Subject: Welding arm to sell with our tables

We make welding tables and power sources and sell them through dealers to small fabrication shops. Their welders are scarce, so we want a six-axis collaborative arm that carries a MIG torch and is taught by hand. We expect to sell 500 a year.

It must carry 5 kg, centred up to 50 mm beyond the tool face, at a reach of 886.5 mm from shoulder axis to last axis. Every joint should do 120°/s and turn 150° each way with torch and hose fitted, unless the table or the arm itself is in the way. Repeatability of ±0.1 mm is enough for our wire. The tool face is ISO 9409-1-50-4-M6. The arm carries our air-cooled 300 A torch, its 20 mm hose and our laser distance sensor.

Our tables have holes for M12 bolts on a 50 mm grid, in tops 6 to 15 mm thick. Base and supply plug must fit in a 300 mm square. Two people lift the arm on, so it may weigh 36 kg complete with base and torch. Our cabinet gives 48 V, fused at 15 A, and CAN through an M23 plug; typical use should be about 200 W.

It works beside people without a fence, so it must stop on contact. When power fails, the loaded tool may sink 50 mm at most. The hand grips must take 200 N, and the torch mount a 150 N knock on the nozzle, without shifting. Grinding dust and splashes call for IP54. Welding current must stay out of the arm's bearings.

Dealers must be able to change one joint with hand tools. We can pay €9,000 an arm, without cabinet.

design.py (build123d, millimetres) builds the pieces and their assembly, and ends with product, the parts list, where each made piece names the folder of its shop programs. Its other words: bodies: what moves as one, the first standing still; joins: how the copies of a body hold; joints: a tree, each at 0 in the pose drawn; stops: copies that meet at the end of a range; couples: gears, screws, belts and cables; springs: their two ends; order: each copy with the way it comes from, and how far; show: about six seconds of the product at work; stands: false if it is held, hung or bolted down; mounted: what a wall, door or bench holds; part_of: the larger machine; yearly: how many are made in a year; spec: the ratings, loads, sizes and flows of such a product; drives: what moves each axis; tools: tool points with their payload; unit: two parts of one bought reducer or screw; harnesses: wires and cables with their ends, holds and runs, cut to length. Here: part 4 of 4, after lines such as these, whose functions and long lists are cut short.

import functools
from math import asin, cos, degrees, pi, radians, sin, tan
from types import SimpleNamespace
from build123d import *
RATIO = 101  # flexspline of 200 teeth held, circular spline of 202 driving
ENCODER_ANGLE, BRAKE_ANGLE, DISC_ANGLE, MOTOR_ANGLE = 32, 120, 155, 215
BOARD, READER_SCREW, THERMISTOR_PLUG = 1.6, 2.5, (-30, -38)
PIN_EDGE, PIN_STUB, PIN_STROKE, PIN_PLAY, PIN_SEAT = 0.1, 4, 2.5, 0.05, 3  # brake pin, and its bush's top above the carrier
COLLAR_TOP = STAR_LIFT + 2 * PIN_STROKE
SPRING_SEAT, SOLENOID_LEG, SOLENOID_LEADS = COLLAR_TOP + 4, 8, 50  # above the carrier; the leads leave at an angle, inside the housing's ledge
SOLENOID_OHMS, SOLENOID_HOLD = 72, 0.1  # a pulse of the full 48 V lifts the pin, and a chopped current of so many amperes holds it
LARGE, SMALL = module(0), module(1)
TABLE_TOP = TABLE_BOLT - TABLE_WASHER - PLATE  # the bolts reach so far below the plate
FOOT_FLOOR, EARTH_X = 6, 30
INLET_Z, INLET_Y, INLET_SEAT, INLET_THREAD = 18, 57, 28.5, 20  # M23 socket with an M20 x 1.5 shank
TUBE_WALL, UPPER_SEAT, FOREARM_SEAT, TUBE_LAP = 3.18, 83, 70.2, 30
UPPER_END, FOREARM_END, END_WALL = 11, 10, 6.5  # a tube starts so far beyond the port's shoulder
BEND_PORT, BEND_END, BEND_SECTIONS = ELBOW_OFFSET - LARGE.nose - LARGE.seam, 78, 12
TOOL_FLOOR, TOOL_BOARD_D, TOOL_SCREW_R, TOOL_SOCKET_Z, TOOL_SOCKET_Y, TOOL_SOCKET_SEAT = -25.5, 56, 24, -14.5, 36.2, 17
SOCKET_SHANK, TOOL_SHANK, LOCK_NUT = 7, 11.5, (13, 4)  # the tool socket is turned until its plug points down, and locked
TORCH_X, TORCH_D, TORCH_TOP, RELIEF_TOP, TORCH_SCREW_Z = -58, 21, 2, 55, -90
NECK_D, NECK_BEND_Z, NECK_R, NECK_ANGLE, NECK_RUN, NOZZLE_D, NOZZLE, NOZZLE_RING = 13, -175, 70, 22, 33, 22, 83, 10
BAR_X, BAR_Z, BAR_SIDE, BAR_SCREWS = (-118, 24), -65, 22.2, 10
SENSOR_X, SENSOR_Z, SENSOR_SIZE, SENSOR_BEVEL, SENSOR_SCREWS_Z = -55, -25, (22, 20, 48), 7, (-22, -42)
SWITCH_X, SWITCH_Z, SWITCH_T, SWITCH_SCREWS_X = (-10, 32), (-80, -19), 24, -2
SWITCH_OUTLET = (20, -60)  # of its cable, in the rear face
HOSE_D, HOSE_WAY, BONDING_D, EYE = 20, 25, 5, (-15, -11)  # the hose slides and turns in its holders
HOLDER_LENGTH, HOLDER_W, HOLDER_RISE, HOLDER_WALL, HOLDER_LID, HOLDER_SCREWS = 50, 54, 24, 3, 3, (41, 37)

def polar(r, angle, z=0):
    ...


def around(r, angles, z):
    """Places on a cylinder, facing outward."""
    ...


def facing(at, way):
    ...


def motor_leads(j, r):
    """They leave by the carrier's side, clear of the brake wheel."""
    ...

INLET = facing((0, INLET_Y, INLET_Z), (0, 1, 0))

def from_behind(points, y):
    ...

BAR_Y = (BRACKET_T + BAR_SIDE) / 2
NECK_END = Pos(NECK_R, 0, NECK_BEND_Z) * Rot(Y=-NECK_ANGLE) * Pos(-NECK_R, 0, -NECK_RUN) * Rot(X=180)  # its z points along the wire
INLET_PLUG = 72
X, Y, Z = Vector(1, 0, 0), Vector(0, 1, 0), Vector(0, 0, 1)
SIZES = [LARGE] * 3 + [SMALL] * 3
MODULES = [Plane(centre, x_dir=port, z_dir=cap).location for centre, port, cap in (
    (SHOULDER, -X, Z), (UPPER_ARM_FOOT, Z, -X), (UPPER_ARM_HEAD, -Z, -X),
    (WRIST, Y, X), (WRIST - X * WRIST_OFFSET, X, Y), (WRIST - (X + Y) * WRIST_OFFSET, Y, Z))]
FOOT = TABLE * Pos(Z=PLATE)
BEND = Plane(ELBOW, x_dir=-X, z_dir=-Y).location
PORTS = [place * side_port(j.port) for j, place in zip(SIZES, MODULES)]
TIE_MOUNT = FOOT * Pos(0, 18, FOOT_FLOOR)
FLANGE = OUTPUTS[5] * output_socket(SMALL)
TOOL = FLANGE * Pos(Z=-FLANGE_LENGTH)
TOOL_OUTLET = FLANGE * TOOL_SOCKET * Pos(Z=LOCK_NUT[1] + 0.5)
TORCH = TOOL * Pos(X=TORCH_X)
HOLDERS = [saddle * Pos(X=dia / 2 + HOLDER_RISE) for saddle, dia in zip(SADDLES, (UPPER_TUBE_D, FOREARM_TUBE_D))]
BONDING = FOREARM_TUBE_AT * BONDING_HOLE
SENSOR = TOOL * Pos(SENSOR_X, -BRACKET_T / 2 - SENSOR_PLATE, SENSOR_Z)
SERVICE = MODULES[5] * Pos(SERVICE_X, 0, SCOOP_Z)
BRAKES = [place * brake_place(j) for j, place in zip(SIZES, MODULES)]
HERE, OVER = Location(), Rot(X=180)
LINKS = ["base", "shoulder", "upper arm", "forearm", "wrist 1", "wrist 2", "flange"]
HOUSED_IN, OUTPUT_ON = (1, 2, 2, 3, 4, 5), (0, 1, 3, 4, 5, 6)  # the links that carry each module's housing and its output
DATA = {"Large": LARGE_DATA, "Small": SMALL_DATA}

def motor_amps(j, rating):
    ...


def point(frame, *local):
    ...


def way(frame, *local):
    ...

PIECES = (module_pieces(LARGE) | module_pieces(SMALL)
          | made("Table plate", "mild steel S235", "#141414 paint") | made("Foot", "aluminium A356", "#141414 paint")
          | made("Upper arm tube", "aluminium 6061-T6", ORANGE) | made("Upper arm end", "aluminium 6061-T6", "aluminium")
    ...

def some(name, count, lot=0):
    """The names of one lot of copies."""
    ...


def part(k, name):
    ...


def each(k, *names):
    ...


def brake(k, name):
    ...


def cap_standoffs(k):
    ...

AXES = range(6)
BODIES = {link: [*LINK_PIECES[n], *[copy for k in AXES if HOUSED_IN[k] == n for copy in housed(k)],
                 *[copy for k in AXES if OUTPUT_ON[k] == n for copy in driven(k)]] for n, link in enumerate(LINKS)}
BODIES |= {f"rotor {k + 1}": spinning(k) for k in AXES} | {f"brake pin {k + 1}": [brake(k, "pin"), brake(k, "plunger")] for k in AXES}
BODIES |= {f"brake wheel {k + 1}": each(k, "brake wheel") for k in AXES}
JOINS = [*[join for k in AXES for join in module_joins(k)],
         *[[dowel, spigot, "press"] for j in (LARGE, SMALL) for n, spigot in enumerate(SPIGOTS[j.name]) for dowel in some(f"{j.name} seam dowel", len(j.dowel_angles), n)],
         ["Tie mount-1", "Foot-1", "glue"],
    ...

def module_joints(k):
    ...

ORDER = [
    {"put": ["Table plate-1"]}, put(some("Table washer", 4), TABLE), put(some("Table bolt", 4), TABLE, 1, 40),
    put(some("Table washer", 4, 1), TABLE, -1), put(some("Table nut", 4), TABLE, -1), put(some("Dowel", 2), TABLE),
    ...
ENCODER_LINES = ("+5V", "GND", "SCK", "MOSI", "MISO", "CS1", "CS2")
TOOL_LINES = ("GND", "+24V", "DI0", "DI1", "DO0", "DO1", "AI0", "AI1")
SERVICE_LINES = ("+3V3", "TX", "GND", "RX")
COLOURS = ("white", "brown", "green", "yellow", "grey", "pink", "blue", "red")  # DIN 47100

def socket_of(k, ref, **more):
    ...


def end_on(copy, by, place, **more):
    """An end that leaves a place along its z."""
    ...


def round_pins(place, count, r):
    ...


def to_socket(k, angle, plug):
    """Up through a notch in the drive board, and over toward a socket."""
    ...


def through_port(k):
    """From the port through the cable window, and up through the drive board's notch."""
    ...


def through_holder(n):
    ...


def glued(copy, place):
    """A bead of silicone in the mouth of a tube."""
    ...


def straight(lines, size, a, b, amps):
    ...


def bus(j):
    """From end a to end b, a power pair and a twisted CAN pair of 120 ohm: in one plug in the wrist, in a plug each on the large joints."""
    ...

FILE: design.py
def motor_harness(k):
    """The leads come fast on the stator. They lie along the carrier while the cartridge goes in, and get their plugs once the drive board is on."""
    j, later_plug = SIZES[k], {"fitted_in_place": True, "after": part(k, "drive board")}
    coil, notch = MODULES[k] * motor_leads(j, j.stator_d / 2 - j.stator_rim)[0], to_socket(k, MOTOR_ANGLE, j.motor_plug)[0]
    ends = {"coil": end_on(part(k, "windings"), "lead", coil, pins=round_pins(coil, 5, j.lead_hole / 5)), "drive": socket_of(k, "J3", **later_plug)}
    if j is LARGE:
        phase, thermistor = "AWG16", [("sensor.1", "AWG28"), ("sensor.2", "AWG28")]
        ways = {"ends": ends | {"sensor": socket_of(k, "J9", **later_plug)}, "holds": {"fork": {"at": point(MODULES[k], *polar(j.pillar_r - 1, MOTOR_ANGLE, j.reader_z)), "along": way(MODULES[k])}},
                "runs": [{"via": ["coil", 36, "fork"], "cover": "sleeve"}, ["fork", 32, notch, "drive"], ["fork", 42, "sensor"]]}
    else:
        phase, thermistor = "AWG22", [("drive.4", "AWG26"), ("drive.5", "AWG26")]
        ways = {"ends": ends, "runs": [{"via": ["coil", 47, notch, "drive"], "cover": "sleeve"}]}
    return {"name": f"Motor {k + 1} leads", "after": f"Stator set screw-{k + 1}", **ways,
            "wires": [*straight(zip("UVW", ("yellow", "green", "blue")), f"{phase} PTFE", "coil", "drive", motor_amps(j, "rated")),
                      *[[net, f"coil.{pin}", to, f"{size} PTFE white", 0.001] for net, pin, (to, size) in zip(("T_MOTOR", "GND"), (4, 5), thermistor)]]}


def module_harnesses(k):
    j, n, board = SIZES[k], k + 1, part(k, "drive board")
    lead = 75 if j is LARGE else 50
    return [
        motor_harness(k),
        {"name": f"Brake {n} leads", "after": board,
         "ends": {"coil": end_on(brake(k, "solenoid"), "lead", BRAKES[k] * around(j.solenoid_d / 2, [SOLENOID_LEADS], j.pole - 2)[0], pitch=1.2), "drive": socket_of(k, "J4")},
         "runs": [["coil", lead, *to_socket(k, BRAKE_ANGLE, j.brake_plug), "drive"]],
         "wires": straight((("VIN", "red"), ("BRAKE", "black")), "AWG28 PTFE", "coil", "drive", SOLENOID_HOLD)},
        {"name": f"Encoder {n} lead", "after": part(k, "reading board"),
         "ends": {"reader": {"board": part(k, "reading board"), "ref": "J1"}, "drive": socket_of(k, "J5", after=cap_standoffs(k)[0])},
         "runs": [["reader", lead, *to_socket(k, ENCODER_ANGLE, j.encoder_plug), "drive"]],
         "wires": straight(zip(ENCODER_LINES, COLOURS), "AWG30 PTFE", "reader", "drive", 0.15)}]


def bus_plugs(name, k, refs):
    """The ends of a loom on a drive board: J1 and J7 toward the port, J2 and J8 toward the cable tube."""
    return {end: socket_of(k, ref) for end, ref in zip((name, f"{name} CAN"), refs.split())}


def later(ends, step):
    return {name: end | {"after": step} for name, end in ends.items()}


def joint_loom(name, k, j, refs, reaches, far_ends, far_runs, **holds):
    """Threaded, given its board plugs and tested on the bench, as part of module k. Two grommets grip it, so that it twists between them only."""
    size, near = SIZES[k], {end: plug | {"fitted_in_place": True} for end, plug in bus_plugs("a", k, refs).items()}
    top, foot = size.board_z + BOARD / 2, size.face_z + 1
    grommets = {name: {"by": part(k, name), "at": point(MODULES[k], 0, 0, z), "along": way(MODULES[k])} for name, z in (("board grommet", top), ("tube grommet", foot))}
    cover = {} if j is size else {"cover": "spiral"}  # it fills a large joint's grommets
    runs = [*[[end, *reach, "board grommet"] for end, reach in zip(near, reaches)], ["board grommet", round(top - foot + 2), "tube grommet"]]
    return {"name": f"{name} loom", "after": part(k, "tube grommet"), "ends": near | far_ends, "holds": grommets | holds,
            "runs": [*[{"via": via} | cover for via in runs], *far_runs], **bus(j)}


def wrist_loop(k):
    """From a small drive board's plug, in a rising turn to the top of its grommet."""
    return [[52, *[point(MODULES[k], x, y, SMALL.board_z + BOARD + z) for x, y, z in ((6, -9, 4), (14, -3, 7), (7, 2, 11))]]]


def fork(k):
    """Where the two pairs part, in the notch of a large drive board."""
    return {"at": through_port(k)[-1], "along": way(MODULES[k])}


def forked(name):
    return [[f"{name} fork", 15, name], [f"{name} fork", 32, f"{name} CAN"]]


def foot_plugs(side, mate):
    """The plug pairs at which J1 parts from the foot."""
    return {end: {"by": by, "at": point(FOOT, x, 0, INLET_Z), "out": way(FOOT, 0, side, 0), "row": list(Z), "mates": f"{mate}.{end}"}
            for end, by, x in (("b", "XT30", -22), ("b CAN", "JST SM 2", -32))}


def elbow_plug(side, mate):
    """The plug pair at which the forearm parts from J3."""
    return {"by": "Nano-Fit 2x2", "body": "forearm", "at": point(BEND, 0, 0, BEND_END / 2), "out": way(BEND, 0, 0, side), "row": way(BEND, 0, 1, 0), "mates": mate}


INLET_BACK = FOOT * INLET * Pos(Z=-7) * OVER
TOOL_SOCKET_BACK, SERVICE_BACK = TOOL_OUTLET * Pos(Z=-TOOL_SHANK) * OVER, SERVICE * Pos(Z=-SOCKET_SHANK) * OVER
UPPER_TAPE, FOREARM_TAPE = UPPER_SEAT / 2 - END_WALL - 2, FOREARM_SEAT / 2 - END_WALL - 1.8

LOOMS = [
    {"name": "Inlet leads", "after": "Tie mount-1",
     "ends": {end: end_on("Inlet socket-1", "solder", INLET_BACK * Pos(X=x), pitch=5) for end, x in (("a", 3), ("a CAN", -3))} | foot_plugs(-1, "Base loom"),
     "holds": {"tie": {"tie": "Tie mount-1", "at": point(TIE_MOUNT, 0, 0, 10), "along": way(TIE_MOUNT, 0, 1, 0)}},
     "runs": [["a", 33, "tie"], ["a CAN", 33, "tie"], ["tie", 80, "b"], ["tie", 90, "b CAN"]], **bus(LARGE)},
    joint_loom("Base", 0, LARGE, "J2 J8", ([30], [36]), later(foot_plugs(1, "Inlet leads"), "@module 1"), [["tube grommet", 65, "b"], ["tube grommet", 75, "b CAN"]]),
    joint_loom("Shoulder", 1, LARGE, "J2 J8", ([30], [36]), later(bus_plugs("b", 0, "J1 J7"), "@module 2"),
               [["tube grommet", 65, *through_port(0)[1:-1], "b fork"], *forked("b")], **{"b fork": fork(0)}),
    {"name": "Upper arm loom", "after": "Upper arm end-2",
     "ends": later(bus_plugs("a", 1, "J1 J7"), "@upper arm") | later(bus_plugs("b", 2, "J1 J7"), "@module 3"),
     "holds": {"a fork": fork(1), "b fork": fork(2)} | {f"glue {n}": glued(f"Upper arm end-{n}", PORTS[n] * Pos(UPPER_TAPE, 0, TUBE_LAP)) for n in (1, 2)},
     "runs": [*forked("a"), {"via": ["a fork", 80, *through_port(1)[1::-1], "glue 1", 220, "glue 2", 80, *through_port(2)[:2], "b fork"], "cover": "braid"}, *forked("b")],
     **bus(LARGE)},
    joint_loom("Elbow", 2, SMALL, "J6", [[31]], later({"b": elbow_plug(-1, "Forearm loom.a")}, "@forearm"), [["tube grommet", 85, "b"]]),
    {"name": "Forearm loom", "after": "Forearm end-1", "ends": {"a": elbow_plug(1, "Elbow loom.b")} | later(bus_plugs("b", 3, "J1"), "@module 4"),
     "holds": {"glue 1": glued("Elbow bend-1", BEND * Pos(-FOREARM_TAPE, 0, BEND_END + TUBE_LAP / 2)), "glue 2": glued("Forearm end-1", PORTS[3] * Pos(FOREARM_TAPE, 0, TUBE_LAP))},
     "runs": [{"via": ["a", 60, "glue 1", 208, "glue 2", 80, *through_port(3), "b"], "cover": "twisted"}], **bus(SMALL)},
    *[joint_loom(f"Wrist {k - 2}", k, SMALL, "J2", wrist_loop(k), later(bus_plugs("b", k + 1, "J1"), f"@module {k + 2}"), [["tube grommet", 62, *through_port(k + 1)[1:], "b"]])
      for k in (3, 4)],
    joint_loom("Tool", 5, SMALL, "J2", wrist_loop(5), {"b": {"board": "Tool board-1", "ref": "J1"}},
               [["tube grommet", 75, *[point(FLANGE, *polar(17, angle, TOOL_FLOOR / 2)) for angle in (-40, 10, 60)], "b"]])]
LOOMS[4]["wires"][1][0] = "WRIST>+48V"
TEACH_PLUG = TOOL_OUTLET * Pos(20, 0, 15.5) * Rot(Y=90)
HARNESSES = [
    *[harness for k in AXES for harness in module_harnesses(k)], *LOOMS,
    {"name": "Earth lead", "after": "Inlet socket-1",
     "ends": {"inlet": end_on("Inlet socket-1", "solder", FOOT * facing((7, INLET_Y - 7, INLET_Z), -Y)),
              "foot": {"on": "Earth screw-1", "by": "ring M4", "at": point(FOOT, EARTH_X, 0, FOOT_FLOOR), "out": way(FOOT, 0, 1, 0), "row": list(Z)}},
     "runs": [["inlet", 60, "foot"]], "wires": [["PE", "inlet.1", "foot.1", "2.5 mm2 green-yellow"]]},
    {"name": "Tool socket leads", "after": "@tool socket",
     "ends": {"socket": end_on("Tool socket-1", "lead", TOOL_SOCKET_BACK, pins=round_pins(TOOL_SOCKET_BACK, 8, 1.5)),
              "board": {"board": "Tool board-1", "ref": "J2", "fitted_in_place": True}},
     "runs": [["socket", 42, "board"]], "wires": straight(zip(TOOL_LINES, COLOURS), "AWG28 PTFE", "socket", "board", 0.8)},
    {"name": "Service socket leads", "after": "Small gasket-3",
     "ends": {"socket": end_on("Service socket-1", "lead", SERVICE_BACK, pins=round_pins(SERVICE_BACK, 4, 1)), "drive": socket_of(5, "J6", fitted_in_place=True)},
     "runs": [["socket", 105, point(MODULES[5], -5, -10, 66), point(MODULES[5], 14, 0, 72), point(MODULES[5], 0, 14, 70), "drive"]],
     "wires": straight(zip(SERVICE_LINES, COLOURS), "AWG28 PTFE", "socket", "drive", 0.05)},
    {"name": "Teach switch cable",  # its bow lets the plug come off
     "ends": {"plug": end_on("Tool socket-1", "M8 8", TEACH_PLUG, drawn="Tool plug-1"),
              "switch": end_on("Teach switch-1", "lead", TOOL * from_behind([SWITCH_OUTLET], BAR_Y + BAR_SIDE / 2 + SWITCH_T)[0])},
     "runs": [["plug", 105, point(TOOL, 12, 85, -40), "switch"]],
     "cables": [{"kind": "5x0.14 cable", "d": 4.2, "from": "plug", "to": "switch",
                 "cores": [[TOOL_LINES[n], str(n + 1), str(n + 1), COLOURS[n], 0.06] for n in (0, 1, 2, 3, 6)]}]},
    {"name": "Supply cable",
     "ends": {"plug": end_on("Inlet socket-1", "M23 6", FOOT * INLET * Pos(Z=9 + INLET_PLUG), drawn="Inlet plug-1"),
              "cabinet": {"by": "open", "at": [72, 192, TABLE_TOP + 5], "out": [-0.85, -0.15, 0.5]}},
     "runs": [["plug", 91, "cabinet"]],
     "cables": [{"kind": "3x2.5 + 2x0.34 screened cable", "d": 10, "from": "plug", "to": "cabinet", "amps": 15}]},
    {"name": "Sensor cable",  # the switch's box leads it on to the tool socket
     "ends": {"sensor": end_on("Laser sensor-1", "lead", SENSOR * facing((SENSOR_SIZE[0] / 2, -SENSOR_SIZE[1] / 2, 3), X)),
              "box": end_on("Teach switch-1", "lead", TOOL * facing((15, BAR_Y + BAR_SIDE / 2, SWITCH_Z[1] - 7), -Y))},
     "runs": [["sensor", 104, point(TOOL, -12, -25, SENSOR_Z + 3), point(TOOL, 10, -5, SENSOR_Z), "box"]],
     "cables": [{"kind": "3x0.14 cable", "d": 3.5, "from": "sensor", "to": "box",
                 "cores": [[net, str(n + 1), str(n + 1), colour, 0.06] for n, (net, colour) in enumerate((("+24V", "brown"), ("AI0", "black"), ("GND", "blue")))]}]},
    {"name": "Bonding lead", "after": "Forearm band clamp-1",  # earths the forearm past the bearings, and trails on to the cabinet's earth bar
     "ends": {"forearm": {"on": "Bonding screw-1", "by": "ring M4", "at": point(BONDING), "out": list(Y), "row": way(BONDING), "fitted_in_place": True},
              "cabinet": {"by": "open", "at": [-20, 150, TABLE_TOP + BONDING_D], "out": [0, 0.8, 0.6]}},  # its slack for J1 and J2 lies behind the plate
     "holds": {f"{link} eye {wall}": {"by": f"{link} saddle-1", "at": point(holder, *EYE, side * (HOLDER_LENGTH - HOLDER_WALL) / 2), "along": way(holder)}
               for link, holder in zip(("Upper arm", "Forearm"), HOLDERS) for wall, side in ((1, -1), (2, 1))},
     "runs": [["forearm", 152, [-35, -220, 615], "Forearm eye 1", HOLDER_LENGTH - HOLDER_WALL, "Forearm eye 2",
               530, [-45, -45, 635], [-120, 15, 643], [-160, 95, 560], "Upper arm eye 2", HOLDER_LENGTH - HOLDER_WALL, "Upper arm eye 1",
               540, [-110, 62, 285], [-88, 80, 225], [-85, 135, 120], [-100, 220, 70], [-60, 260, 65], [-25, 215, 55], "cabinet"]],
     "cables": [{"kind": "1x4 robot cable", "d": BONDING_D, "from": "forearm", "to": "cabinet", "cores": [["PE", "1", "1", "green-yellow", 0]]}]},
    {"name": "Welding hose", "after": "Forearm band clamp-1",  # it slides through both holders, and trails on to the wire feeder
     "ends": {"torch": end_on("Torch body-1", "mould", TORCH * Pos(Z=TORCH_TOP)),
              "feeder": {"by": "open", "at": [-70, 175, TABLE_TOP + 12], "out": [-0.3, 0.9, 0.3]}},  # its slack for J1 and J2 lies behind the plate
     "runs": [["torch", 2060, point(TORCH, 0, 0, RELIEF_TOP), [-156, -546, 590], [-132, -555, 645], [-86, -529, 674], [-46, -470, 680], [-22, -370, 672], [-3, -264, 648],
               *through_holder(1), [32, 5, 632], [44, 110, 612], [-10, 170, 565], [-84, 160, 512], [-127, 99, 452],
               *through_holder(0)[::-1], [-160, 82, 185], [-215, 140, 80], [-245, 235, 60], [-195, 310, 60], [-115, 280, 60], "feeder"]],
     "cables": [{"kind": "1x50 black robot cable", "d": HOSE_D, "from": "torch", "to": "feeder"}]}]  # a MIG cable: its copper lies round the gas way and the liner

# ================================================================ the product
APPROACH = (-12.9, 23.5, -21.3, 15.3, 3.9, -42.2)
STRAIGHT_SEAM = [(-12.9, 24.5, -13.5, 6.6, 3.9, -42.2), (-3.7, 19.8, -6.9, 5.1, 1.1, -33.5), (6, 17.3, -3.5, 4.1, -1.8, -24.3), (15.6, 17, -3, 3.4, -4.8, -15.1)]
LIFT_OFF = (11.4, -5.1, 16.1, -13.1, -17.9, 66.8)
ROUND_SEAM = [(14, -3.5, 26.5, -27.5, -17.4, 74.7), (15.8, 10, 8.1, -9.2, -15.7, 29.6), (24.2, 17.7, -3.7, 2.5, -7.3, -6.8),
              (35.1, 16.4, -2.3, 3.6, 3.1, -39.4), (45.6, 6.5, 11.1, -4.5, 12.5, -73), (51.8, -9, 29.3, -18.1, 17.9, -112.8)]


def move_to(angles, seconds, **more):
    return {"move": {f"J{k + 1}": angle for k, angle in enumerate(angles)}, "seconds": seconds, **more}


def weld(path):
    return [move_to(path[0], 0.4), *[move_to(angles, 0.45, steady=True) for angles in path[1:]]]


product = {
    "name": "Six-axis collaborative welding arm",
    "yearly": 500,
    "pieces": PIECES,
    "bodies": BODIES,
    "joins": JOINS,
    "joints": [joint for k in AXES for joint in module_joints(k)],
    "couples": [{"follows": f"motor {k + 1}", "drive": f"J{k + 1}", "ratio": RATIO if OUTPUT_ON[k] > HOUSED_IN[k] else -RATIO,
                 "between": each(k, "wave generator", "circular spline" if OUTPUT_ON[k] > HOUSED_IN[k] else "flexspline"), "unit": True} for k in AXES],
    "drives": [{"joint": f"J{k + 1}", "by": each(k, "stator", "rotor"), "brake": True,
                **{rating: DATA[SIZES[k].name][rating] for rating in ("rated", "peak", "speed")}} for k in AXES],
    "stops": [{"joint": f"brake {k + 1}", "at": at, "between": pair} for k in AXES for at, pair in (
        (0, [brake(k, "plunger"), brake(k, "solenoid")]), (-PIN_STROKE, [brake(k, "pin"), brake(k, "bush")]))],
    "springs": [{"copy": brake(k, "spring"), "from": [f"brake pin {k + 1}", point(BRAKES[k], 0, 0, COLLAR_TOP)],
                 "to": [LINKS[HOUSED_IN[k]], point(BRAKES[k], 0, 0, SPRING_SEAT)]} for k in AXES],
    "tools": [{"on": "Tool flange-1", "at": point(TOOL), "payload_kg": 5}],
    "harnesses": HARNESSES,
    "order": ORDER,
    "show": [move_to(APPROACH, 0.8), *weld(STRAIGHT_SEAM), move_to(LIFT_OFF, 0.8), *weld(ROUND_SEAM), move_to([0] * 6, 1.1)],
    "stands": False,
    "mounted": ["Table plate-1", *some("Table bolt", 4), *some("Table washer", 4, 1)],
    "part_of": "welding table",
    "spec": {"grams": 32200, "volts": 48, "watts": 200, "ip": 54,  # the arm's 24 kg, plus plate and welding set by estimate
             "mates": [["Tool flange-1", "PCD 50"]],
             "loads": [{"on": "Tool flange-1", "newtons": 50}, {"on": "Guiding knob-1", "newtons": 200},  # payload, a hand, and a knock on the nozzle
                       {"on": "Gas nozzle-1", "newtons": 150, "way": way(TOOL, 0, 1, 0)}],
             "flows": [{"of": "argon", "in": point(TORCH, 0, 0, TORCH_TOP - 2), "out": point(TORCH * NECK_END, 4.2, 0, NOZZLE - 2)}]},
}
